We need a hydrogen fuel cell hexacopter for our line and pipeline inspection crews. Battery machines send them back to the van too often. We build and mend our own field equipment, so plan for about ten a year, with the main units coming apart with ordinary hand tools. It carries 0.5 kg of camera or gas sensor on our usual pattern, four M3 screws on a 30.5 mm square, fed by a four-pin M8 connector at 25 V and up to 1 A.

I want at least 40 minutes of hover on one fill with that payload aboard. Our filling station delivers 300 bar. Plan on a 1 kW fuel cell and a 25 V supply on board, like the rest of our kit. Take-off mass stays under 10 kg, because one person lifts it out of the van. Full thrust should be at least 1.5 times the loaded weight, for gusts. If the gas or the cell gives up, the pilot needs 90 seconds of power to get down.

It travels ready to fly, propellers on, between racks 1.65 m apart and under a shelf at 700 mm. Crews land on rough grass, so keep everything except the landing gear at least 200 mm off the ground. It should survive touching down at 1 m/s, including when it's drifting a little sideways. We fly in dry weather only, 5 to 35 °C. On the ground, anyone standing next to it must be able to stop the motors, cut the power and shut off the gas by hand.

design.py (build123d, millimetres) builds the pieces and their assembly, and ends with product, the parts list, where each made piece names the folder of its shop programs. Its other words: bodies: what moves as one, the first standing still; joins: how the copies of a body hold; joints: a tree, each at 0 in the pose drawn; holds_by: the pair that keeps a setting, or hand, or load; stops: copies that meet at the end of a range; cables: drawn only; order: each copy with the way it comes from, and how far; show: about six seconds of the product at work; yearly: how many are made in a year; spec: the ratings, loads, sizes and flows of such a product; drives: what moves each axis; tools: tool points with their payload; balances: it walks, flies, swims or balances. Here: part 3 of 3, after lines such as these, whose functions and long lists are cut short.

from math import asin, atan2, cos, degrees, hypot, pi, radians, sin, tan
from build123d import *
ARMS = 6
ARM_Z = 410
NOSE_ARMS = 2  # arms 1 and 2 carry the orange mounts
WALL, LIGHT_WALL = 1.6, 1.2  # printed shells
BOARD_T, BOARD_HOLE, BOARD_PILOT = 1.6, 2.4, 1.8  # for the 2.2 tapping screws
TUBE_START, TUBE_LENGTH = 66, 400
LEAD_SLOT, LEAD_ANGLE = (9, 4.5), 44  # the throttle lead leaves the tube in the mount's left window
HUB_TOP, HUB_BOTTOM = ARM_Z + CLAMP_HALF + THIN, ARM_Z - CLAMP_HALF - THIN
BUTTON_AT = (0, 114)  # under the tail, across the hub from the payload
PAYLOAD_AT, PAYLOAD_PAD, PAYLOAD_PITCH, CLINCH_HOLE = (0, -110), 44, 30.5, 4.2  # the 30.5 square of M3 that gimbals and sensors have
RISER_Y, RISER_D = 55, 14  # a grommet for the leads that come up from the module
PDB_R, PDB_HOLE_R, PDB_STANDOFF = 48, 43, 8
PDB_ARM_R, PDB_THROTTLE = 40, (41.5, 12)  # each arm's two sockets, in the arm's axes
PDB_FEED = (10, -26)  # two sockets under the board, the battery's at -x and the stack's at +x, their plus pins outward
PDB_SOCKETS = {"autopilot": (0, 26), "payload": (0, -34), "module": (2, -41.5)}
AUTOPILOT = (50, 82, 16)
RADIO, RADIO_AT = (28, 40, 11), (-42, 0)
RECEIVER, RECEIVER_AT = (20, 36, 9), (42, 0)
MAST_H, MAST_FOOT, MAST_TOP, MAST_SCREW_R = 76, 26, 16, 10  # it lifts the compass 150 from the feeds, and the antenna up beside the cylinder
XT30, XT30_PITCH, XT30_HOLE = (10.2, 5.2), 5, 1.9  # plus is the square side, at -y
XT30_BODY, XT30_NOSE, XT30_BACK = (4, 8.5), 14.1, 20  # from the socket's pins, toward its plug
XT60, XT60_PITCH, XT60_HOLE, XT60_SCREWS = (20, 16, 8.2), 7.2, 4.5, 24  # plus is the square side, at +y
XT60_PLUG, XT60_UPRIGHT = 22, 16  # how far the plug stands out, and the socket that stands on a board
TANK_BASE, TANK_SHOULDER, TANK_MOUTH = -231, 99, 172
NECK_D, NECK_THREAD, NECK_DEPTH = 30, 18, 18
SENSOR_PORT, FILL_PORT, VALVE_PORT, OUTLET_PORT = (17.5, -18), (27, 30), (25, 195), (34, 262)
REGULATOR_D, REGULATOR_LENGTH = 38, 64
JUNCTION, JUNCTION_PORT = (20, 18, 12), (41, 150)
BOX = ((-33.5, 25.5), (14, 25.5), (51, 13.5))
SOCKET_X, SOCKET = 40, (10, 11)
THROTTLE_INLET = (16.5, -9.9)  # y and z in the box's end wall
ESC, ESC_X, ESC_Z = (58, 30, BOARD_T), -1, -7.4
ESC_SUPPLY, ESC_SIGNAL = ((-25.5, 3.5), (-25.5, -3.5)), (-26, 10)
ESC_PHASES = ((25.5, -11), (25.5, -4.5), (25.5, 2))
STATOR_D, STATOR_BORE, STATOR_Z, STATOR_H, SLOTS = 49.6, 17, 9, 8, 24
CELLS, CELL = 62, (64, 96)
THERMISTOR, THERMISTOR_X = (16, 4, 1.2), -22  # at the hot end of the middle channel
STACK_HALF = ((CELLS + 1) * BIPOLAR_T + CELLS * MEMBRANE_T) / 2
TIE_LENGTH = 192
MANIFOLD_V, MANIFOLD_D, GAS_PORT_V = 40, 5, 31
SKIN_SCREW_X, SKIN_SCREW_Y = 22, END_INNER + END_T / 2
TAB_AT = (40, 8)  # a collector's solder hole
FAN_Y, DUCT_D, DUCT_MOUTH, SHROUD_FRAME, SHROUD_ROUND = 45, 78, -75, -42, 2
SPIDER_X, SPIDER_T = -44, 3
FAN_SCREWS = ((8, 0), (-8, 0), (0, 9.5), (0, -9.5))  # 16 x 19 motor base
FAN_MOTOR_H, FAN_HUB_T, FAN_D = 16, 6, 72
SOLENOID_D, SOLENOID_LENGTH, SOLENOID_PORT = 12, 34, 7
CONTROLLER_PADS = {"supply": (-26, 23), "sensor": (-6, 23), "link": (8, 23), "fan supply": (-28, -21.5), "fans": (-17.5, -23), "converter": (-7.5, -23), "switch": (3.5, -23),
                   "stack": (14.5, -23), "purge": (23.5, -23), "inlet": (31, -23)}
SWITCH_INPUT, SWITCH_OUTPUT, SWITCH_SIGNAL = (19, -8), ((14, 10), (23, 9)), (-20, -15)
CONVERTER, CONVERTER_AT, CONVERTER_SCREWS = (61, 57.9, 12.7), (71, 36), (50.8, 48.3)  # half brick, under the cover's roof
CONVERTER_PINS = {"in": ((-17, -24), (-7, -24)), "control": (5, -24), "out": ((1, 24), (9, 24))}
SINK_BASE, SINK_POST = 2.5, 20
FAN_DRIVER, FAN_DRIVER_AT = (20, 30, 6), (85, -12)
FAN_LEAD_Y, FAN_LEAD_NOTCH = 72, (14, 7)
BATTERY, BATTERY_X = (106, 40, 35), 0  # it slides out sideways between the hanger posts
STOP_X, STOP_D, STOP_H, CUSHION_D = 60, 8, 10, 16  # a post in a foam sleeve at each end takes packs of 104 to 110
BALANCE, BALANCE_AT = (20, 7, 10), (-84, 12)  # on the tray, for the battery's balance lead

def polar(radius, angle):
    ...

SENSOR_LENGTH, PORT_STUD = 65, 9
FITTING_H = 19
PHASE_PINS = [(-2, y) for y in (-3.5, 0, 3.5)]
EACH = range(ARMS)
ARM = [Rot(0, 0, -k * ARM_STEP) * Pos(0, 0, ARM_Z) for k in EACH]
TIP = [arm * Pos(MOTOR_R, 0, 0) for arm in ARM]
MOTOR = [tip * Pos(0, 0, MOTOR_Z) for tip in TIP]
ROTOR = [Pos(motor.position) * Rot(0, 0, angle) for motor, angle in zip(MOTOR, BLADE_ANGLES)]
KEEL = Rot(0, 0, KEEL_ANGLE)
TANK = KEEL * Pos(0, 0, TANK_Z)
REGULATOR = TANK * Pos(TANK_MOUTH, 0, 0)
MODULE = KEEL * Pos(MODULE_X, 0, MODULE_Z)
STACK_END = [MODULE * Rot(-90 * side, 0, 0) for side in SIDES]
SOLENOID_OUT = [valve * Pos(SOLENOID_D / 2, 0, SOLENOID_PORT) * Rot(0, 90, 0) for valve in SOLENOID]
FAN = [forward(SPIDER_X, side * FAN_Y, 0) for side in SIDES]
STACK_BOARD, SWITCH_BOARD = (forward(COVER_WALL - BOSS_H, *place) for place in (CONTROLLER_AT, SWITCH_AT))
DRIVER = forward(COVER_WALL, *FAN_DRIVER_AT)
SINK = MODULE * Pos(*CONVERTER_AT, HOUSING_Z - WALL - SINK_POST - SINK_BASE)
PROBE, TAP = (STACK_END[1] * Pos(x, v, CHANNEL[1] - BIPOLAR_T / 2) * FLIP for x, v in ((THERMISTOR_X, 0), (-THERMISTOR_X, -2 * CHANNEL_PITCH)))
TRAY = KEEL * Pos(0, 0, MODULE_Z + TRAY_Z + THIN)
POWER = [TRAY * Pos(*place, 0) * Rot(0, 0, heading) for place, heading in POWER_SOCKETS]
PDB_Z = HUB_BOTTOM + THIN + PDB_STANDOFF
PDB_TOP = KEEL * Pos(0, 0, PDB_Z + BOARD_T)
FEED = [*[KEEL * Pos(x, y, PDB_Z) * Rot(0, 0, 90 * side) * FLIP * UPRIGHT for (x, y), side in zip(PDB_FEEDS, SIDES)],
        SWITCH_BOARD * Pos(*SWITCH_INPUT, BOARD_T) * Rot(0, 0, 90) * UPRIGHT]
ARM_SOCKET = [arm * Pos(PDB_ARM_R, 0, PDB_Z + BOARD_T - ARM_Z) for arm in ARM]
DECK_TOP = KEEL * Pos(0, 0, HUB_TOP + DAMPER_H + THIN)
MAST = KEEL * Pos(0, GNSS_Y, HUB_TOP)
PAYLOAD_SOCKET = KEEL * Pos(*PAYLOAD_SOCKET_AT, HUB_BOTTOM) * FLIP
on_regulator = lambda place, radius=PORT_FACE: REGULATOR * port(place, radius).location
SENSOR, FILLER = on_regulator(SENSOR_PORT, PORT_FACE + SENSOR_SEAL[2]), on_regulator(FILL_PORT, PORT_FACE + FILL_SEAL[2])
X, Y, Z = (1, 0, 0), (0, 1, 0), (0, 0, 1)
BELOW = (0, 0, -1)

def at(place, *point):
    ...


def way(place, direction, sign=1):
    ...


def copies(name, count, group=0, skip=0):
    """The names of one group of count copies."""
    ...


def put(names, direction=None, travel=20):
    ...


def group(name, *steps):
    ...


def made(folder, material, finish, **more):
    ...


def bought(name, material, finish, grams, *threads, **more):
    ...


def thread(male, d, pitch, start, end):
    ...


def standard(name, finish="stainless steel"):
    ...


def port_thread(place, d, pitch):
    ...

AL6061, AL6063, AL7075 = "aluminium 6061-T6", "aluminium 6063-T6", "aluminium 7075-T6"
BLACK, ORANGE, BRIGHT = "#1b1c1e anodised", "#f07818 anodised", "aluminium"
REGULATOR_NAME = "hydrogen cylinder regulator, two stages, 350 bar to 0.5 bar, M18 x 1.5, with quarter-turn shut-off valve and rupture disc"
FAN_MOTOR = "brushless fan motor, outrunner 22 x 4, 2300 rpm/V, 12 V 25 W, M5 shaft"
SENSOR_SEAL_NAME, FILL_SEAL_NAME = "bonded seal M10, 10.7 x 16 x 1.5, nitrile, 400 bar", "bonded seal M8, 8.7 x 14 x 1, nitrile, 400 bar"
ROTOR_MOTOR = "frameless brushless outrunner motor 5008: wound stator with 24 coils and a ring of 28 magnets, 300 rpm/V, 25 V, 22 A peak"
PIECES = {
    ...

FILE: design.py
    "Mount": made("mount", AL6061, BLACK),
    "Nose mount cap": made("mount_cap", AL6061, ORANGE),
    "Mount cap": made("mount_cap", AL6061, BLACK),
    "Motor plate": made("motor_plate", AL7075, BLACK),
    "Motor base": made("motor_base", AL6061, BRIGHT),
    "Bearing spacer": made("bearing_spacer", AL6061, BRIGHT),
    "Shaft": made("shaft", "stainless steel 303", "stainless steel"),
    "Bell": made("bell", AL6061, "#e9ebee anodised"),
    "Flux ring": made("flux_ring", "mild steel S235", "#17181a paint"),
    "Propeller cap": made("propeller_cap", AL6061, "#34363b anodised"),
    "Controller box": made("controller_box", "PA12", "#8d9498 plastic"),
    "Speed controller": made("speed_controller", "FR4", "green"),
    "Distribution board": made("distribution_board", "FR4", "green"),
    "Deck": made("deck", AL7075, BLACK),
    "Mast": made("mast", "PA12", "#3a3b3e plastic"),
    "Dome": made("dome", "PA12", "#1f2225 paint"),
    "Cradle post": made("cradle_post", AL6061, BLACK),
    "Saddle": made("saddle", AL6061, BRIGHT),
    "Band": made("band", AL6061, BRIGHT),
    "Liner": made("liner", "foam", "black rubber"),
    "End plate": made("end_plate", AL6061, BLACK),
    "Gasket": made("gasket", "silicone", "grey rubber"),
    "Collector": made("collector", "copper", "gold"),
    "Fan shroud": made("fan_shroud", "PA12", "#3a3b3e plastic"),
    "Intake cover": made("intake_cover", "PA12", "#3a3b3e plastic"),
    "Stack controller": made("stack_controller", "FR4", "green"),
    "Load switch": made("load_switch", "FR4", "green"),
    "Intake grille": made("intake_grille", "PA12", "#3a3b3e plastic"),
    "Heat sink": made("heat_sink", AL6063, BRIGHT),
    "Tray": made("tray", AL7075, BLACK),
    "Anti-slip pad": made("pad", "rubber EPDM", "black rubber"),
    "Hanger post": made("hanger_post", AL6061, BLACK),
    "Arm tube": bought("carbon fibre arm tube 25 x 23 x 400, twill, with three index holes and a slot", "carbon fibre", "#3a3b40 plastic", 47),
    "Index pin": bought("slotted spring pin ISO 8752 2 x 5", "stainless spring steel", "stainless steel", 0.07, flexible=True),
    "Clockwise propeller": bought("carbon propeller 18.4 x 6 inch, clockwise", "carbon fibre", "#626368 plastic", 25),
    "Anticlockwise propeller": bought("carbon propeller 18.4 x 6 inch, anticlockwise", "carbon fibre", "#626368 plastic", 25),
    "Stator": bought(ROTOR_MOTOR, "copper on silicon steel", "copper", 72),
    "Magnet ring": bought(ROTOR_MOTOR, "neodymium", "nickel", 16),
    "Bearing outer ring": {"bought": "BEARING 695"},
    "Bearing inner ring": {"bought": "BEARING 695"},
    "Shaft clip": {"bought": "DIN6799 4", "flexible": True},
    "Preload washer": bought("crest-to-crest wave spring washer for bearing 695, 7.6 x 5.2 x 0.15, three turns, 13 N/mm, 1.4 mm free", "spring steel", "bright steel", 0.08, flexible=True),
    "Bearing shim": bought("shim ring 5 x 10 x 0.5, steel, DIN 988", "steel", "bright steel", 0.23),
    "Arm socket": bought("XT30 two-pole socket for a board, angled, 30 A peak", "nylon and brass", "#f2c012 plastic", 1.4),
    "Arm plug": bought("XT30 two-pole plug, 30 A peak", "nylon and brass", "#f2c012 plastic", 1.1),
    "Phase socket": bought("MR30 three-pole socket, 30 A, with leads", "nylon and brass", "#f0702a plastic", 2),
    "Phase plug": bought("MR30 three-pole angled plug, 30 A, with boot", "nylon and brass", "black plastic", 2),
    "Standoff": bought("board spacer, brass hexagon 5.5 x 8, tapped M3 through", "brass", "brass", 1.3, thread(False, 3, 0.5, (0, 0, 0), (0, 0, PDB_STANDOFF))),
    "Arming button": bought("panel push button, momentary, M8 x 0.75, 24 V 0.5 A", "brass", "red plastic", 4, thread(True, 8, 0.75, (0, 0, 0), (0, 0, -9))),
    "Payload nut": {"bought": "CLINCH M3"},
    "Payload socket": bought("circular connector M8 A, 4 pins, panel, front mount, 30 V, 3 A", "brass, nickel plated", "nickel", 6.3, thread(True, 10, 0.75, (0, 0, 0), (0, 0, -12))),
    "Payload socket nut": bought("panel nut M10 x 0.75, 12 across flats", "brass", "nickel", 1, thread(False, 10, 0.75, (0, 0, 0), (0, 0, 2.5))),
    "Damper": bought("hollow silicone damping ball 14 x 10 for 7 mm holes, 0.4 N/mm", "silicone", "#2f6fd0 rubber", 0.8),
    "Autopilot": bought("autopilot with inertial sensors and barometer, 10 outputs, 5 V 2.5 W", "ABS", "#2b2d30 plastic", 38),
    "Satellite receiver": bought("GNSS receiver with compass, 5 V 0.3 W", "ABS", "black plastic", 24),
    "Telemetry radio": bought("telemetry radio 868 MHz with chip antenna, 5 V 0.5 W", "ABS", "#30405c plastic", 14),
    "Control receiver": bought("radio control receiver 2.4 GHz, 5 V 0.3 W", "ABS", "black plastic", 8),
    "Hydrogen cylinder": bought("hydrogen cylinder 2.5 L, 300 bar, carbon-wrapped aluminium liner, neck M18 x 1.5", "carbon fibre on aluminium", "#c42a14 paint", 1300,
                                thread(False, NECK_THREAD, 1.5, (TANK_MOUTH, 0, 0), (TANK_MOUTH - NECK_DEPTH - 2, 0, 0))),
    "Regulator": bought(REGULATOR_NAME, "aluminium 6082", BRIGHT, 185, thread(True, NECK_THREAD, 1.5, (0, 0, 0), (-NECK_DEPTH, 0, 0)),
                        port_thread(SENSOR_PORT, 10, 1), port_thread(FILL_PORT, 8, 1), port_thread(OUTLET_PORT, 5, 0.8)),
    "Gas valve": bought(REGULATOR_NAME, "stainless steel 316", "#2a2b2e plastic", 14),
    "Neck seal": {"bought": "ORING 18x2", "material": "rubber FKM"},
    "Sensor seal ring": bought(SENSOR_SEAL_NAME, "stainless steel 316", "stainless steel", 0.9),
    "Sensor seal lip": bought(SENSOR_SEAL_NAME, "rubber NBR", "black rubber", 0.07),
    "Fill seal ring": bought(FILL_SEAL_NAME, "stainless steel 316", "stainless steel", 0.5),
    "Fill seal lip": bought(FILL_SEAL_NAME, "rubber NBR", "black rubber", 0.04),
    "Port seal": {"bought": "ORING 5x1", "material": "rubber FKM"},
    "Pressure sensor": bought("pressure sensor 400 bar, M10 x 1, 5 V, with boot", "stainless steel 316", "stainless steel", 42, thread(True, 10, 1, (0, 0, 0), (0, 0, -PORT_STUD))),
    "Fill coupling": bought("dry-break fill nipple 350 bar, M8 x 1, with dust cap", "stainless steel 316", "#e6dcd2 plastic", 18, thread(True, 8, 1, (0, 0, 0), (0, 0, -PORT_STUD))),
    "Sensor junction": bought("sealed six-pole sensor connector block, 5 V", "nylon", "black plastic", 5),
    "Hose fitting": bought("push-in pneumatic fitting M5, 6 mm tube, straight, 10 bar", "PBT and brass", "black plastic", 5, thread(True, 5, 0.8, (0, 0, 0), (0, 0, -4))),
    "Bipolar plate": bought("open-cathode bipolar plate 64 x 96 x 2.3, carbon-coated titanium foil with silicone seal", "titanium", "#55575c paint", 5.5),
    "Membrane": bought("membrane electrode assembly 64 x 96, 45 cm2, with gas diffusion layers", "ionomer and carbon paper", "#c9a25a plastic", 1.4),
    "Thermistor": bought("NTC thermistor 10 k, flat probe", "epoxy", "black plastic", 0.3),
    "Cell tap": bought("cell voltage pick-up, flat probe with a 100 k resistor in its lead", "gilded copper and epoxy", "black plastic", 0.3),
    "Tie sleeve": bought("PTFE insulating sleeve 4 x 3.1", "PTFE", "white plastic", 2),
    "Solenoid valve": bought("miniature solenoid valve 2/2 for hydrogen, flange mount, M5 port, 12 V 1 W, closed at rest", "stainless steel 316", "stainless steel", 16,
                             thread(False, 5, 0.8, (SOLENOID_D / 2, 0, SOLENOID_PORT), (SOLENOID_D / 2 - 4.6, 0, SOLENOID_PORT))),
    "Fan stator": bought(FAN_MOTOR, "copper on silicon steel", "copper", 14, *[thread(False, 3, 0.5, (x, y, 0), (x, y, 4)) for x, y in FAN_SCREWS]),
    "Fan bell": bought(FAN_MOTOR, "aluminium and steel", BLACK, 11, thread(True, 5, 0.8, (0, 0, FAN_MOTOR_H), (0, 0, FAN_MOTOR_H + 13))),
    "Fan propeller": bought("three-blade pusher propeller 72 mm, bore 5", "PC", "black plastic", 2),
    "Fan nut": bought("flanged propeller lock nut M5, aluminium", "aluminium", "#e8921c anodised", 0.8, thread(False, 5, 0.8, (0, 0, 0), (0, 0, 7))),
    "Converter": bought("half-brick step-down converter, 32 to 75 V in, 25 V 40 A out, with enable input, adjustable current limit and reverse blocking", "aluminium", BLACK, 110),
    "Sink post": bought("aluminium round spacer M3 x 20, threaded, outside 6", "aluminium", BRIGHT, 1.2, thread(False, 3, 0.5, (0, 0, 0), (0, 0, SINK_POST))),

    "Fan driver": bought("twin brushless speed controller, 12 V, 2 x 20 A", "FR4", "black plastic", 7),
    "Battery": bought("lithium polymer battery pack, 6 cells, 22.2 V, 1800 mAh, 45 C", "lithium polymer", "#24407a plastic", 300),
    "Battery stop": bought("round nylon spacer 8 x 10, tapped M3 through", "nylon", "black plastic", 0.5, thread(False, 3, 0.5, (0, 0, 0), (0, 0, STOP_H))),
    "Stop cushion": bought("foam sleeve 16 x 8, 10 long", "foam", "black rubber", 0.2),
    "Battery strap": bought("hook-and-loop battery strap 20 x 200", "fabric", "black fabric", 4),
    "Balance socket": bought("XH seven-pole balance socket for a six-cell battery, with leads", "nylon", "white plastic", 1.5),
    "Power socket": bought("XT60 two-pole flanged socket, 60 A", "nylon and brass", "#f2c012 plastic", 6),
    "Feed socket": bought("XT60 two-pole socket for a board, upright, 60 A", "nylon and brass", "#f2c012 plastic", 4),
    "Power plug": bought("XT60 two-pole plug, 60 A, with sheath", "nylon and brass", "#f2c012 plastic", 6),
    "Dome insert": {"bought": "INSERT M3x4"},
    "Button nut": bought("panel nut M8 x 0.75, 10 across flats", "brass", "brass", 0.6, thread(False, 8, 0.75, (0, 0, 0), (0, 0, 2))),
    "Grommet": bought("rubber grommet for a 14 mm hole in 1.5 mm sheet, bore 11", "rubber EPDM", "black rubber", 0.4),
    "Edge guard": bought("rubber sleeve 23 x 20.5, 8 long", "rubber EPDM", "black rubber", 0.8),
    "Tie rod": standard(f"ROD M3x{TIE_LENGTH}"),
    # Screws in tapped metal, and the plain nuts, are set with medium thread-locker. The band screws shut the lugs with 2 N m; the tie nuts take 0.6.
    **{name: standard(size) for size, names in {
        "ISO4762 M3x40": ("Root bolt", "Leg bolt"),
        "ISO10511 M3": ("Root nut", "Leg nut", "Foot nut", "Tie nut"),
        "ISO7089 M3": ("Plate washer", "Tie washer"),
        "ISO4762 M2.5x12": ("Sleeve screw",),
        "ISO4762 M2.5x10": ("Box screw",),
        "ISO4762 M4x12": ("Saddle screw",),
        "ISO4762 M4x16": ("Band screw",),
        "ISO4762 M2x3": ("Mount index screw",),
        "ISO4762 M2x6": ("Valve screw",),
        "ISO7380 M2.5x8": ("Socket screw",),
        "ISO10511 M2.5": ("Socket nut",),
        "ISO7380 M3x5": ("Standoff screw",),
        "ISO7380 M3x6": ("Dome screw", "Fan screw", "Sink screw"),
        "ISO7380 M3x8": ("Plate screw", "Motor screw", "Housing screw", "Hanger screw", "Stop screw"),
        "ISO7380 M3x12": ("Propeller screw", "Tray screw"),
        "ISO7380 M3x22": ("Converter screw", "Foot screw"),
        "ISO7380 M4x10": ("Post screw",),
        "TAPPING 2.2x6.5": ("Speed controller screw", "Stack controller screw", "Load switch screw", "Grille screw", "Mast screw"),
    }.items() for name in names},
}

MOUNTS = copies("Nose mount", NOSE_ARMS) + copies("Mount", ARMS - NOSE_ARMS)
CAPS = copies("Nose mount cap", NOSE_ARMS) + copies("Mount cap", ARMS - NOSE_ARMS)
PROPELLERS = [f"{('Clockwise', 'Anticlockwise')[k % 2]} propeller-{k // 2 + 1}" for k in EACH]
ROOT_HALVES = [copies("Clamp half", 4, k) for k in EACH]
LEG_HALVES = [copies("Clamp half", 4, k, 4 * ARMS) for k in EACH]
AVIONICS = ["Autopilot-1", "Telemetry radio-1", "Control receiver-1"]


def arm_joins(k):
    n = k + 1
    return [*[[half, f"Arm tube-{n}", "clamp"] for half in (*ROOT_HALVES[k], *LEG_HALVES[k], MOUNTS[k], CAPS[k])],
            [f"Index pin-{n}", ROOT_HALVES[k][3], "press"], [f"Index pin-{ARMS + n}", LEG_HALVES[k][3], "press"],
            *[[ring, f"Motor base-{n}", "glue"] for ring in copies("Bearing outer ring", 2, k)],
            [f"Stator-{n}", f"Motor base-{n}", "glue"], [f"Shaft-{n}", f"Bell-{n}", "press"], [f"Flux ring-{n}", f"Bell-{n}", "glue"],
            [f"Magnet ring-{n}", f"Flux ring-{n}", "glue"], [f"Shaft clip-{n}", f"Shaft-{n}", "snap"],
            *[[guard, f"Arm tube-{n}", "glue"] for guard in copies("Edge guard", 2, k)], [f"Phase socket-{n}", f"Controller box-{n}", "glue"],
            [f"Phase plug-{n}", f"Motor plate-{n}", "glue"], [f"Arm socket-{n}", "Distribution board-1", "solder"],
            *[[f"{kind} plug-{n}", f"{kind} socket-{n}", "press"] for kind in ("Phase", "Arm")]]  # a plug is held by its sprung contacts and pulled by hand


def arm_steps(k):
    """Each rotor is balanced with its propeller cap. A leg is threaded onto its own bolts, and its pin finds the tube's hole."""
    n, left, right = k + 1, way(ARM[k], Y), way(ARM[k], Y, -1)
    outer, inner, guards = copies("Bearing outer ring", 2, k), copies("Bearing inner ring", 2, k), copies("Edge guard", 2, k)
    return [
        group(f"rotor {n}", put(f"Bell-{n}"), put(f"Shaft-{n}", Z, 35), put(f"Flux ring-{n}", BELOW, 25), put(f"Magnet ring-{n}", BELOW, 25),
              put(f"Bearing shim-{n}", BELOW, 28), put(f"Preload washer-{n}", BELOW, 28)),
        group(f"motor {n}", put(f"Motor base-{n}"), put([outer[1], inner[1]], BELOW, 25), put(f"Bearing spacer-{n}", BELOW), put([outer[0], inner[0]], BELOW, 8),
              put(f"Stator-{n}", Z), put(f"@rotor {n}", Z, 30), put(f"Shaft clip-{n}", way(ROTOR[k], X, -1), 35),
              put(f"Motor plate-{n}", BELOW, 8), put(copies("Motor screw", 4, k), BELOW, 10), put(f"Phase plug-{n}", way(ARM[k], X), 10)),
        group(f"box {n}", put(f"Controller box-{n}"), put(f"Speed controller-{n}", Z, 25), put(copies("Speed controller screw", 2, k), Z, 28), put(f"Phase socket-{n}", Z, 12)),
        group(f"leg {n}", put(f"Left leg plate-{n}"), put(copies("Leg bolt", 4, k), left, 45), put(copies("Foot screw", 2, k), left, 25),
              put(LEG_HALVES[k][2:], right, 42), put(f"Index pin-{ARMS + n}", right, 10), put([f"Leg spacer-{n}", f"Foot-{n}"], right, 25)),
        group(f"arm {n}", put(f"Arm tube-{n}"), put(guards[0], way(ARM[k], X, -1), 10), put(guards[1], way(ARM[k], X), 10),
              put(CAPS[k], BELOW), put(f"Mount index screw-{n}", BELOW, 8), put(MOUNTS[k], Z), put(copies("Sleeve screw", 4, k), Z, 22),
              put(f"@motor {n}", Z, 15), put(copies("Plate washer", 4, k), Z, 40), put(copies("Plate screw", 4, k), Z, 45),
              put(f"@box {n}", BELOW, 35), put(copies("Box screw", 4, k), BELOW, 28),
              put(f"@leg {n}", left, 45), put(LEG_HALVES[k][:2], right, 30), put(f"Right leg plate-{n}", right, 30),
              put(copies("Leg nut", 4, k), right, 15), put(copies("Foot nut", 2, k), right, 15)),
    ]


def module_steps():
    """The cover is wired on the bench; what comes from the stack is plugged in through its floor."""
    left, right, fore, aft = way(KEEL, Y), way(KEEL, Y, -1), way(KEEL, X, -1), way(KEEL, X)
    layers = ["Gasket-1", "Collector-1", *[name for k in range(1, CELLS + 1) for name in (f"Bipolar plate-{k}", f"Membrane-{k}")],
              f"Bipolar plate-{CELLS + 1}", "Collector-2", "Gasket-2", "End plate-2"]
    return [
        group("shroud", put("Fan shroud-1"), put(["Fan stator-1", "Fan bell-1"], fore, 40), put(["Fan stator-2", "Fan bell-2"], fore, 40), put(copies("Fan screw", 8), aft, 50),
              put(copies("Fan propeller", 2), fore, 25), put(copies("Fan nut", 2), fore, 15)),
        group("converter", put("Converter-1"), put("Heat sink-1", Z, 10), put(copies("Converter screw", 4), BELOW, 25), put(copies("Sink post", 4), Z, 25)),
        group("switch", put("Load switch-1"), put("Feed socket-3", fore, 10)),
        group("cover", put("Intake cover-1"), put("Stack controller-1", fore, 105), put(copies("Stack controller screw", 4), fore, 105),
              put("@switch", fore, 105), put(copies("Load switch screw", 4), fore, 105), put("Fan driver-1", fore, 105),
              {"put": ["@converter"], "path": [[0, 0, -1], way(KEEL, X, -110)]}, put(copies("Sink screw", 4), Z, 10)),
        group("tray", put("Tray-1"), put(copies("Hanger post", 4), Z, 10), put(copies("Hanger screw", 4), BELOW, 10), put(copies("Power socket", 2), Z, 10),
              put(copies("Socket screw", 4), Z, 15), put(copies("Socket nut", 4), BELOW, 10), put(copies("Battery stop", 2), Z, 10), put(copies("Stop screw", 2), BELOW, 10),
              put(copies("Stop cushion", 2), Z, 15), put("Anti-slip pad-1", Z, 60), put("Balance socket-1", Z, 10)),
        group("module", put("End plate-1"), put(copies("Tie sleeve", 4), left, 15), *[put(layer, left, TIE_LENGTH) for layer in layers],
              put(copies("Tie rod", 4), left, TIE_LENGTH + 5), put(copies("Tie washer", 4), right, 10), put(copies("Tie washer", 4, 1), left, 10),
              put(copies("Tie nut", 4), right, 10), put(copies("Tie nut", 4, 1), left, 10),
              put(["Port seal-4", "Port seal-5"], aft, 10), put(copies("Solenoid valve", 2), aft, 25), put(copies("Valve screw", 4), aft, 40), put(["Thermistor-1", "Cell tap-1"], aft, 70),
              put("@shroud", fore, 40), put("@cover", aft, 75), put(copies("Housing screw", 4), BELOW, 12),
              {"put": ["Power plug-5"], "path": [way(KEEL, X, -9), [0, 0, -50]]}, put("Intake grille-1", BELOW, 10), put(copies("Grille screw", 4), BELOW, 10),
              put("Port seal-2", right, 12), put("Hose fitting-2", right, 12), put("Port seal-3", left, 12), put("Hose fitting-3", left, 12),
              put("@tray", Z, 15), put(copies("Tray screw", 4), Z, 15), put("Power plug-2", left, 15)),
    ]


def on_port(names, place):
    return put(names, way(on_regulator(place), Z), 15)


ORDER = [
    *[step for k in EACH for step in arm_steps(k)],
    *module_steps(),
    group("board", put("Distribution board-1"), put(copies("Arm socket", ARMS), Z, 10), put(copies("Feed socket", 2), BELOW, 10)),
    group("bottom", put("Lower plate-1"), put(copies("Payload nut", 4), Z, 10), put(copies("Standoff", 4), Z, 10), put(copies("Standoff screw", 4), BELOW, 10),
          put("@board", Z, 25), put(copies("Standoff screw", 4, 1), Z, 10), put("Arming button-1", BELOW), put("Button nut-1", Z),
          put("Payload socket-1", BELOW), put("Payload socket nut-1", Z), put("Grommet-1", BELOW, 10)),
    group("mast", put("Mast-1"), put("Satellite receiver-1", Z)),
    group("deck", put("Deck-1"), put(AVIONICS, Z)),
    group("dome", put("Dome-1"), put(copies("Dome insert", ARMS), BELOW, 30)),
    group("gas", put("Hydrogen cylinder-1"), put("Neck seal-1", way(KEEL, X), 10), put(["Regulator-1", "Gas valve-1"], way(KEEL, X), 25),
          on_port(["Sensor seal ring-1", "Sensor seal lip-1"], SENSOR_PORT), on_port("Pressure sensor-1", SENSOR_PORT),
          on_port(["Fill seal ring-1", "Fill seal lip-1"], FILL_PORT), on_port("Fill coupling-1", FILL_PORT),
          on_port("Port seal-1", OUTLET_PORT), on_port("Hose fitting-1", OUTLET_PORT), on_port("Sensor junction-1", JUNCTION_PORT)),
    *[group(f"band {n}", put(f"Band-{n}"), put(f"Liner-{n + 2}", BELOW, 60)) for n in (1, 2)],
    *[group(f"saddle {n}", put(f"Saddle-{n}"), put(f"Liner-{n}", Z, 60)) for n in (1, 2)],
    # The hub is built on its back, standing on the cradle posts: the clamps are threaded onto the bolts, and a pin finds each tube's hole.
    put("Upper plate-1"), put(copies("Cradle post", 4), Z, 10), put(copies("Post screw", 4), BELOW, 12),
    put(copies("Root bolt", 4 * ARMS), Z, 135), put([half for halves in ROOT_HALVES for half in halves[2:]], BELOW, 42), put(copies("Index pin", ARMS), BELOW, 10),
    *[put(f"@arm {k + 1}", BELOW, 40) for k in EACH], put([half for halves in ROOT_HALVES for half in halves[:2]], BELOW, 30),
    put("@bottom", BELOW, 30), put(copies("Root nut", 4 * ARMS), BELOW, 12),
    *[{"put": [f"Arm plug-{k + 1}"], "path": [way(ARM[k], X, 6), [0, 0, 30]]} for k in EACH],
    put("@mast", Z, 10), put(copies("Mast screw", 3), BELOW, 40),
    put("@module", BELOW, 60), put(copies("Hanger screw", 4, 1), Z, 45), {"put": ["Power plug-3", "Power plug-4"], "path": [[0, 0, -10], way(KEEL, Y, -130)]},
    put(copies("Damper", 4), Z, 10), put("@deck", Z, 100),
    put("@dome", Z, 125), put(copies("Dome screw", ARMS), BELOW, 40), put("@saddle 1", Z, 60), put("@saddle 2", Z, 60), put(copies("Saddle screw", 4), Z, 75),
    put("@gas", Z, 60), put("@band 1", Z, 60), put("@band 2", Z, 60), put(copies("Band screw", 4), Z),
    {"put": ["Battery-1"], "path": [[0, 0, 2], way(KEEL, Y, 190)]}, {"put": ["Battery strap-1"], "in_place": "threaded"},
    put("Power plug-1", way(KEEL, X, -1), 15), put(PROPELLERS, Z, 15), put(copies("Propeller cap", ARMS), Z, 10), put(copies("Propeller screw", 2 * ARMS), Z, 15),
]

PAIR = RED_WIRE, BLACK_WIRE = "#d82a20 rubber", "black rubber"


def cable(d, finish, *stretches):
    """Each stretch is a place and points from it. The cable's ends take their neighbours' headings, mirrored about the chord between them."""
    points = [Vector(at(place, *point)) for place, *local in stretches for point in local]
    chords = [(b - a).normalized() for a, b in zip(points, points[1:])]
    spans = [(b - a).length for a, b in zip(points, points[1:])]
    middle = [(a * q + b * p).normalized() if max(p / q, q / p) < 4 else a if p > q else b for a, b, p, q in zip(chords, chords[1:], spans, spans[1:])]
    mirrored = lambda chord, heading: chord * 2 * chord.dot(heading) - heading
    headings = [mirrored(chords[0], middle[0]), *middle, mirrored(chords[-1], middle[-1])]
    return {"d": d, "finish": finish, "through": [["frame", [round(v, 2) for v in p], [round(v, 3) for v in h]] for p, h in zip(points, headings)]}


def cores(lead, finishes, across):
    """The lead as single cores that lie side by side; they start a step of across apart, in the module's axes."""
    step, steps = Vector(way(MODULE, across)), []
    for _, _, heading in lead["through"]:
        step = (step - Vector(heading) * step.dot(Vector(heading))).normalized() * step.length
        steps.append(step)
    return [{**lead, "finish": finish, "through": [[body, [round(v, 2) for v in Vector(point) + step * (k - (len(finishes) - 1) / 2)], heading]
                                                   for (body, point, heading), step in zip(lead["through"], steps)]} for k, finish in enumerate(finishes)]


def socket_pole(place, pole):
    """Where a lead leaves the back of an XT60 socket. Both halves take their plus from the same side of the same axes."""
    return place, (-XT60[0] / 2, pole * XT60_PITCH / 2, XT60[2] / 2)


def plug_pole(place, pole):
    return place, (XT60[0] / 2 + XT60_PLUG, pole * 2.5, XT60[2] / 2)


def arm_cables(k):
    pad, top, mouth = PDB_Z + BOARD_T - ARM_Z, ESC_Z + ESC[2], TUBE_START + TUBE_LENGTH
    supply = [cable(3, finish, (ARM_SOCKET[k], (XT30_BACK, -pole * XT30_PITCH / 2, XT30[1] / 2)),
                    (ARM[k], (TUBE_START + 9, -pole * XT30_PITCH / 2, -2), (200, 0, pole * 2), (mouth - 100, y, 5.5), (mouth - 5, y, 5.5)), (TIP[k], (ESC_X + x - 3.7, y, 2), (ESC_X + x, y, top)))
              for (finish, pole), (x, y) in zip(POLES_OF, ESC_SUPPLY)]
    throttle = cable(3, BLACK_WIRE, (ARM[k], (*PDB_THROTTLE, pad), (42.5, 12, 2), (49, 10.5, 8), (58, 7.5, 7.5), (TUBE_START + 4, 5.5, 4.5), (150, 6.5, -1), (mouth - 100, 6, -3)),
                     (TIP[k], (-61, 4.5, -1), (-53.5, 6, 3.5), (-51, *polar(12, LEAD_ANGLE)), (-50, 14.5, 9), (-49.5, 19, 4), (-49, 19.8, -3), (-44.5, 19.3, -8.7),
                      (BOX[0][0] + WALL / 2, *THROTTLE_INLET), (-28.5, 13.3, -9.6), (ESC_X + ESC_SIGNAL[0], ESC_SIGNAL[1], ESC_Z)))
    phases = [cable(2.3, BLACK_WIRE, (TIP[k], (ESC_X + x, y, top), (ESC_X + x + 3.5, 0.7 * y + 0.3 * pin, -0.3), (SOCKET_X - SOCKET[0] / 2, pin, 1.6)))
              for (x, y), (_, pin) in zip(ESC_PHASES, PHASE_PINS)]
    windings = [cable(1.8, BLACK_WIRE, (MOTOR[k], (19.5, y, STATOR_Z - 1.8), (22.6, y, 3.2), (SOCKET_X - 11, y, 1.7))) for y in (-2.4, 0, 2.4)]
    return [*supply, throttle, *phases, *windings]


def from_controller(name, d, *onward):
    return cable(d, BLACK_WIRE, (STACK_BOARD, (*CONTROLLER_PADS[name], BOARD_T)), *onward)


def to_autopilot(x, y, d, *stretches):
    y *= AUTOPILOT[1] / 2 - 7
    return cable(d, BLACK_WIRE, *stretches, (DECK_TOP, (x, y, AUTOPILOT[2] + 1), (x, y, AUTOPILOT[2] - 3)))


def on_converter(pin):
    return SINK, (*pin, -CONVERTER[2])


def on_driver(x, y):
    return DRIVER, (x, y, FAN_DRIVER[2])


def fan_leads(side, *approach):
    y = side * FAN_LEAD_Y
    lead = cable(1.1, BLACK_WIRE, on_driver(-side * 5, 3 + side * 5), (MODULE, *approach, (50, y, 41), (43, y, 49.5), (33, y, 51.5), (-22, y, 51.5), (-32, y, 49.5),
                                                                       (-37, side * 71, 41), (-38, side * 66, 28), (-43, side * 60, 16), (SPIDER_X - 1.6, side * (FAN_Y + 9), 8.5)))
    return cores(lead, [BLACK_WIRE] * 3, (0, 1.2, 0))


PLUS, MINUS = 1, -1
POLES_OF = ((RED_WIRE, PLUS), (BLACK_WIRE, MINUS))
FEED_Y = PDB_FEED[1]

# Rails
#   Stack, 59 V open, 38.5 V at its 27 A (0.6 A/cm2): the two collectors, 12 AWG and an XT60 to the load switch (40 A fuse, shunt, transistors), and on to the converter.
#   Battery, 22.2 V: it feeds the bus through two 30 A fuses and an ideal diode, and is recharged through 3.5 ohm, 2 A at most, to the bus's 4.17 V a cell.
#     The distribution board's cell monitor opens only the recharging path, while any cell is above 4.25 V or below 3.0 V or the balance lead is unplugged.
#   Module supply, 25 V, 2 A: from the bus by a 3 A fuse and a pair through the grommet to the stack controller, so the battery starts the stack. Plus is pin 1 at both ends.
#   12 V, 5 A: the stack controller's step-down converter, for both solenoids and the fan driver.
#   5 V, 1.5 A: the distribution board's step-down converter, by one lead to the autopilot and on to receivers and radio.
#   Payload, 25 V: from the bus by a 2 A fuse, with two signals of the autopilot, to the M8 socket.
# Loads and inputs
#   Rotor motors, 22 A peak: each its own speed controller, which measures its supply current and holds it to 16 A; a 25 A fuse, an XT30, a 16 AWG pair and a throttle lead
#     through the tube; three 18 AWG phases by the MR30 plug. No brake, no encoder.
#   Fan motors, 1.6 A in hover: fan driver, three cores each over the stack; their speed is set by the stack controller.
#   Inlet and purge solenoids, 12 V 0.1 A: low-side switches of the stack controller. The inlet shuts without power.
#   Load switch, and the converter's enable and current limit: outputs of the stack controller, which purges before it loads the stack and sheds the load before it shuts the inlet.
#   Pressure sensor (by the junction on the regulator), thermistor, stack current and voltage, and the middle cell's tap, which shows one starved cell:
#     inputs of the stack controller, which reports to the autopilot.
#   Bus voltage, battery voltage and battery current: inputs of the autopilot, from the distribution board.
#   Arming button: the autopilot's safety input, which blocks all six motor signals and drops the run line of the link: that shuts the inlet and opens the load switch.
#     So does pulling the two plugs on the tray, which makes the bus dead.
CABLES = [
    *[lead for k in EACH for lead in arm_cables(k)],
    cable(6, BLACK_WIRE, (on_regulator(OUTLET_PORT), (0, 0, FITTING_H - 6), (0, 0, FITTING_H + 8)),  # hydrogen hose
          (KEEL, (196, -27, 473), (185, -76, 432), (172, -127, 390), (150, -167, 344), (120, -191, 305), (82, -191, 277), (44, -170, 266), (13, -144, 262)),
          (SOLENOID_OUT[0], (0, 0, FITTING_H + 6), (0, 0, FITTING_H - 6))),
    cable(4, "#3c3e42 rubber", (SENSOR, (0, 0, SENSOR_LENGTH)), (KEEL, (198, 94, 533), (220, 97, 535), (252, 82, 545), (269, 48, 560), (263, 14, 574), (240, -11, 578)),
          (on_regulator(JUNCTION_PORT, REGULATOR_D / 2 - 1.5), (JUNCTION[0] / 2, 0, JUNCTION[2] / 2))),
    cable(1.5, BLACK_WIRE, (REGULATOR, (25, -2, REGULATOR_D / 2), (29, 4, 33), (38, 7, 39), (44, -2, 35), (43, -12, 26)),  # the regulator's bonding lead
          (on_regulator(JUNCTION_PORT, REGULATOR_D / 2 - 1.5), (0, JUNCTION[1] / 2, JUNCTION[2] / 2))),
    from_controller("sensor", 3, (MODULE, (80, -43, 27), (70, -44, 41), (71, -45, 60)), (KEEL, (56, -50, 358), (115, -52, 356), (168, -45, 367), (191, -37, 402), (200, -34, 455), (208, -33, 505), (213, -33, 545)),
                    (on_regulator(JUNCTION_PORT, REGULATOR_D / 2 - 1.5), (0, -JUNCTION[1] / 2, JUNCTION[2] / 2))),
    # Stack to load switch, to converter, to the tray, to the distribution board
    cable(4, RED_WIRE, (STACK_END[1], (*TAB_AT, STACK_HALF)), (MODULE, (40, 58, -12), (44, 31, -19)), plug_pole(FEED[2], PLUS)),
    cable(4, BLACK_WIRE, (STACK_END[0], (*TAB_AT, STACK_HALF)), (MODULE, (40, -50, -2), (40, -15, -16), (45, 7, -20)), plug_pole(FEED[2], MINUS)),
    cable(4, RED_WIRE, (SWITCH_BOARD, (*SWITCH_OUTPUT[0], BOARD_T)), (MODULE, (72, 21, -4), (58, 15, 1)), on_converter(CONVERTER_PINS["in"][0])),
    cable(4, BLACK_WIRE, (SWITCH_BOARD, (*SWITCH_OUTPUT[1], BOARD_T)), (MODULE, (78, 13, -3), (67, 12, 2)), on_converter(CONVERTER_PINS["in"][1])),
    *[cable(4, finish, on_converter(pin), (MODULE, *[(CONVERTER_AT[0] + pin[0] + dx, y, z) for dx, y, z in ((0, 63.5, 4), (0, 72.5, 0.5), (0.5, 81.5, 4), (1, 85, 14), (1.5, 85, 36), (4, 84.5, 51))]),
            (KEEL, (54 - 4 * pole, 79 - 1.5 * pole, 346), (77 - 2.5 * pole, 57 - 1.5 * pole, 346)), plug_pole(POWER[1], pole)) for (finish, pole), pin in zip(POLES_OF, CONVERTER_PINS["out"])],
    cable(4, RED_WIRE, socket_pole(POWER[1], PLUS), (KEEL, (79, -22.5, 346), (68, FEED_Y, 351), (46, FEED_Y, 352.5), (26, FEED_Y, 352.5), (16.5, FEED_Y, 356.5)), plug_pole(FEED[1], PLUS)),
    cable(4, BLACK_WIRE, socket_pole(POWER[1], MINUS), (KEEL, (85, -24, 343.6), (72, FEED_Y - 1, 344), (46, FEED_Y, 346), (24, FEED_Y, 347), (12, FEED_Y, 353)), plug_pole(FEED[1], MINUS)),
    # Battery to the tray, to the distribution board
    *[cable(4, finish, (KEEL, (BATTERY_X - BATTERY[0] / 2, -pole * 13, 360), (-94, -pole * 18.5, 362), (-120, -pole * 21.5, 365.5), (-143, -pole * 23.5, 365.5), (-150.5, -pole * 20, 361),
                        (-154, -pole * 13, 354.5), (-151, -pole * 6, 347.5)), plug_pole(POWER[0], pole)) for finish, pole in POLES_OF],
    cable(4, RED_WIRE, socket_pole(POWER[0], PLUS), (KEEL, (-88, -9, 346), (-76, -21, 350.5), (-60, FEED_Y, 352.5), (-42, FEED_Y, 352.5), (-26, FEED_Y, 352.5), (-16.5, FEED_Y, 356.5)), plug_pole(FEED[0], PLUS)),
    cable(4, BLACK_WIRE, socket_pole(POWER[0], MINUS), (KEEL, (-85, -1, 343.6), (-73, -16, 343.6), (-60, FEED_Y + 1, 344.5), (-42, FEED_Y, 346), (-24, FEED_Y, 347), (-12, FEED_Y, 353)), plug_pole(FEED[0], MINUS)),
    # Battery's balance lead to the tray, to the cell monitor under the distribution board
    cable(4, BLACK_WIRE, (KEEL, (BATTERY_X - BATTERY[0] / 2, 4, 358), (-68, 6, 359.5), (-78.5, 9.5, 357)), (TRAY, (*BALANCE_AT, BALANCE[2]))),
    cable(4, BLACK_WIRE, (TRAY, (BALANCE_AT[0] + BALANCE[0] / 2, BALANCE_AT[1], BALANCE[2] / 2)),
          (KEEL, (-66.5, 14, 345.5), (-61, 19.5, 352), (-60, 22, 362), (-59.5, 22.5, 372), (-56, 21.5, 381), (-46, 18, 385.5), (-32, 13, 386.5), (-20, 9, 390), (-14.5, 8, 396.5), (-13.5, 8, PDB_Z))),
    # In the cover
    *cores(from_controller("supply", 1.6, (MODULE, (82, -26, 25), (73, -40, 33), (70, -51, 46), (67, -53, 58)),
                           (KEEL, (10, -56, 366), (-2, -RISER_Y, 392), (-2, -54, 408), (-1, -50, 418), (1.5, -43, 416)), (PDB_TOP, (*PDB_SOCKETS["module"], 0))), PAIR, (0, 1.7, 0)),
    *cores(from_controller("inlet", 1.2, (MODULE, (82, -76, -25), (70, -72, -29), (62, -76, -31), (60, SOLENOID_D / 2 - SKIN_SCREW_Y, -GAS_PORT_V))), PAIR, (0, 0, 1.5)),
    *cores(from_controller("purge", 1.2, (MODULE, (72, -62, -22), (56, -30, -28), (50, 20, -31), (49, 58, -17), (47, 75, 12), (54, SKIN_SCREW_Y - SOLENOID_D / 2, GAS_PORT_V))), PAIR, (0, 0, 1.5)),
    *cores(from_controller("stack", 0.9, (MODULE, (76, -56, -18), (58, -22, -6), (47, -4, -1)), (PROBE, *[(x, 0, THERMISTOR[2] / 2) for x in (58, 55, 52, 14, THERMISTOR[0] / 2)])), PAIR, (0, 0, 1)),
    {**from_controller("stack", 0.9, (MODULE, (76, -56, -14), (58, -22, 2), (46, -4, 9)), (TAP, *[(x, 0, THERMISTOR[2] / 2) for x in (14, 11, THERMISTOR[0] / 2)])), "finish": "yellow rubber"},
    from_controller("switch", 2, (MODULE, (78, -45, -28), (67, -10, -33), (68, 35, -33), (80, 54, -29)), (SWITCH_BOARD, (*SWITCH_SIGNAL, BOARD_T))),
    from_controller("converter", 2, (MODULE, (82, -36, -20), (77, -16, -7), (76, 5, 3)), on_converter(CONVERTER_PINS["control"])),
    from_controller("fans", 1.5, (MODULE, (80, -26, -29), (72, -5, -40), (72, 48, -41), (80, 82, -32)), on_driver(-5, -10)),
    *cores(from_controller("fan supply", 1.6, (MODULE, (82, -16, -27), (76, 0, -36), (76, 45, -37), (82, 73, -29)), on_driver(4, -10)), PAIR, (0, 0, 1.7)),
    *fan_leads(1, (82, 88, -6), (62, 77, -4), (53, 71, 15)),
    *fan_leads(-1, (82, 73, -13), (62, 50, -11), (48, 22, -7), (47, 0, 14), (52, -30, 28), (55, -62, 35)),
    # Under the dome
    to_autopilot(0, -1, 2, (STACK_BOARD, (*CONTROLLER_PADS["link"], BOARD_T)), (MODULE, (78, -56, 28), (67, -56, 42), (64, -57, 56)),
                 (KEEL, (13, -60, 366), (2.5, -RISER_Y, 392), (3, -53, 408), (4, -46, 424), (2, -48.5, 438), (0, -49, 453), (0, -42, 463))),
    to_autopilot(0, 1, 3, (PDB_TOP, (*PDB_SOCKETS["autopilot"], 0), (0, 29, 11)), (KEEL, (0, 42, 426), (0, 50, 438), (0, 51, 454), (0, 43, 465))),
    cable(3, BLACK_WIRE, (PAYLOAD_SOCKET, (0, 0, -15)), (KEEL, (-2, -70, 417), (-7, -58, 421), (-6, -44, 421.5), (-1, -35.5, 415)), (PDB_TOP, (*PDB_SOCKETS["payload"], 0))),
    to_autopilot(-13, 1, 2, (KEEL, (*BUTTON_AT, HUB_BOTTOM + 15), (-3, 111, 417), (-9, 106, 428), (-19, 94, 446), (-19, 68, 464), (-14, 42, 465))),
    to_autopilot(13, 1, 2, (MAST, (10, -19.6, MAST_H + 3), (13, -25, MAST_H - 3), (14, -27, MAST_H - 16)), (DECK_TOP, (13, 42, 31))),
    *[to_autopilot(side * 13, -1, 2, (DECK_TOP, (x, -12, height), (x - side * 2, -16, 22), (side * 28, -27, 30), (side * 16, -33, 26)))
      for side, x, height in ((-1, RADIO_AT[0], RADIO[2]), (1, RECEIVER_AT[0], RECEIVER[2]))],
]

ROTORS = [f"rotor {k + 1}" for k in EACH]
FANS = ["fan 1", "fan 2"]


def spin(rotor_turns, fan_turns, seconds):
    move = {**{name: (-1) ** (k + 1) * 360 * rotor_turns for k, name in enumerate(ROTORS)}, **{name: 360 * fan_turns for name in FANS}}
    return {"move": move, "seconds": seconds, "steady": True}


product = {
    "name": "Hydrogen fuel cell hexacopter",
    "yearly": 10,
    "pieces": PIECES,
    "bodies": {
        "frame": ["Lower plate-1"],
        **{ROTORS[k]: [*[f"{name}-{k + 1}" for name in ("Shaft", "Shaft clip", "Preload washer", "Bearing shim", "Bell", "Flux ring", "Magnet ring", "Propeller cap")], PROPELLERS[k],
                       *copies("Bearing inner ring", 2, k), *copies("Propeller screw", 2, k)] for k in EACH},
        **{fan: [f"{name}-{k + 1}" for name in ("Fan bell", "Fan propeller", "Fan nut")] for k, fan in enumerate(FANS)},
        "gas valve": ["Gas valve-1"],
    },
    "joins": [
        *[join for k in EACH for join in arm_joins(k)],
        *[[unit, "Deck-1", "glue"] for unit in AVIONICS], ["Satellite receiver-1", "Mast-1", "glue"],  # double-sided foam tape
        *[[damper, plate, "snap"] for damper in copies("Damper", 4) for plate in ("Upper plate-1", "Deck-1")],
        *[[nut, "Lower plate-1", "press"] for nut in copies("Payload nut", 4)],
        *[[insert, "Dome-1", "press"] for insert in copies("Dome insert", ARMS)],  # knurled and set in hot
        *[[liner, ring, "glue"] for liner, ring in zip(copies("Liner", 4), copies("Saddle", 2) + copies("Band", 2))],
        *[[liner, "Hydrogen cylinder-1", "clamp"] for liner in copies("Liner", 4)],
        *[[socket, board, "solder"] for socket, board in zip(copies("Feed socket", 3), ("Distribution board-1", "Distribution board-1", "Load switch-1"))],
        *[[plug, socket, "press"] for plug, socket in zip(copies("Power plug", 5), copies("Power socket", 2) + copies("Feed socket", 3))],  # held by its sprung contacts and pulled by hand
        ["Sensor junction-1", "Regulator-1", "glue"], *[[probe, f"Bipolar plate-{CELLS // 2 + 1}", "glue"] for probe in ("Thermistor-1", "Cell tap-1")],
        ["Balance socket-1", "Tray-1", "glue"], ["Anti-slip pad-1", "Tray-1", "glue"], *[[f"Stop cushion-{n}", f"Battery stop-{n}", "glue"] for n in (1, 2)],
        ["Fan driver-1", "Intake cover-1", "glue"],  # double-sided foam tape
        ["Battery strap-1", "Battery-1", "tie"],  # threaded through the tray, drawn tight and closed by hook and loop
        ["Grommet-1", "Lower plate-1", "snap"],
    ],
    "joints": [
        *[{"name": name, "type": "hinge", "on": "frame", "moves": name, "at": at(place, 0, 0, 0), "axis": way(place, Z)} for name, place in zip(ROTORS + FANS, MOTOR + FAN)],
        {"name": "gas valve", "type": "hinge", "on": "frame", "moves": "gas valve", "at": at(on_regulator(VALVE_PORT), 0, 0, 0), "axis": way(on_regulator(VALVE_PORT), Z),
         "range": [0, 90], "holds_by": ["Gas valve-1", "Regulator-1"]},  # by the friction of its packing
    ],
    "stops": [{"joint": "gas valve", "at": angle, "between": ["Gas valve-1", "Regulator-1"]} for angle in (0, 90)],
    "drives": [
        # 300 rpm/V gives 0.032 N m/A: 12.5 A rated, 22 A peak; at 8.3 kg (as made, with leads, gas and payload) the propeller takes 0.29 N m at 3850 rpm in hover,
        # 0.43 at 4750 rpm with one motor out, and 0.5 at 5100 rpm, where the six lift 14.5 kg and the winding needs 19 V
        *[{"joint": ROTORS[k], "by": [f"Stator-{k + 1}", f"Magnet ring-{k + 1}"], "rated": 0.4, "peak": 0.7, "speed": 5100 * 6} for k in EACH],
        # 2300 rpm/V gives 0.004 N m/A: 1.9 A rated, and 2.4 A is each fan's share of the 12 V rail; the propeller takes 0.0065 N m at 22000 rpm, for 29 L/s against 190 Pa
        *[{"joint": fan, "by": [f"Fan stator-{k + 1}", f"Fan bell-{k + 1}"], "rated": 0.008, "peak": 0.01, "speed": 22000 * 6} for k, fan in enumerate(FANS)],
    ],
    "tools": [{"on": "Lower plate-1", "at": at(KEEL, *PAYLOAD_AT, HUB_BOTTOM), "payload_kg": 0.5}],  # screwed under the plate's pad
    "balances": True,
    "cables": CABLES,
    "order": ORDER,
    "show": [{"move": {"gas valve": 90}, "seconds": 0.4}, {"move": {"gas valve": 0}, "seconds": 0.6}, spin(0, 2, 0.7), spin(1, 6, 1.3), spin(8, 18, 3)],
    "spec": {
        "grams": 6700,
        "volts": 25,
        "watts": 1000,
        "flows": [
            {"of": "hydrogen", "bar": 300, "in": at(TANK, TANK_SHOULDER, 0, 0), "out": at(on_regulator(OUTLET_PORT), 0, 0, FITTING_H - 2), "open": {"gas valve": 0}, "shut": {"gas valve": 90}, "bore": 2},
            {"of": "hydrogen", "bar": 0.5, "in": at(SOLENOID_OUT[0], 0, 0, FITTING_H - 2), "out": at(SOLENOID_OUT[1], 0, 0, FITTING_H - 2), "bore": 0.5},
        ],
    },
}
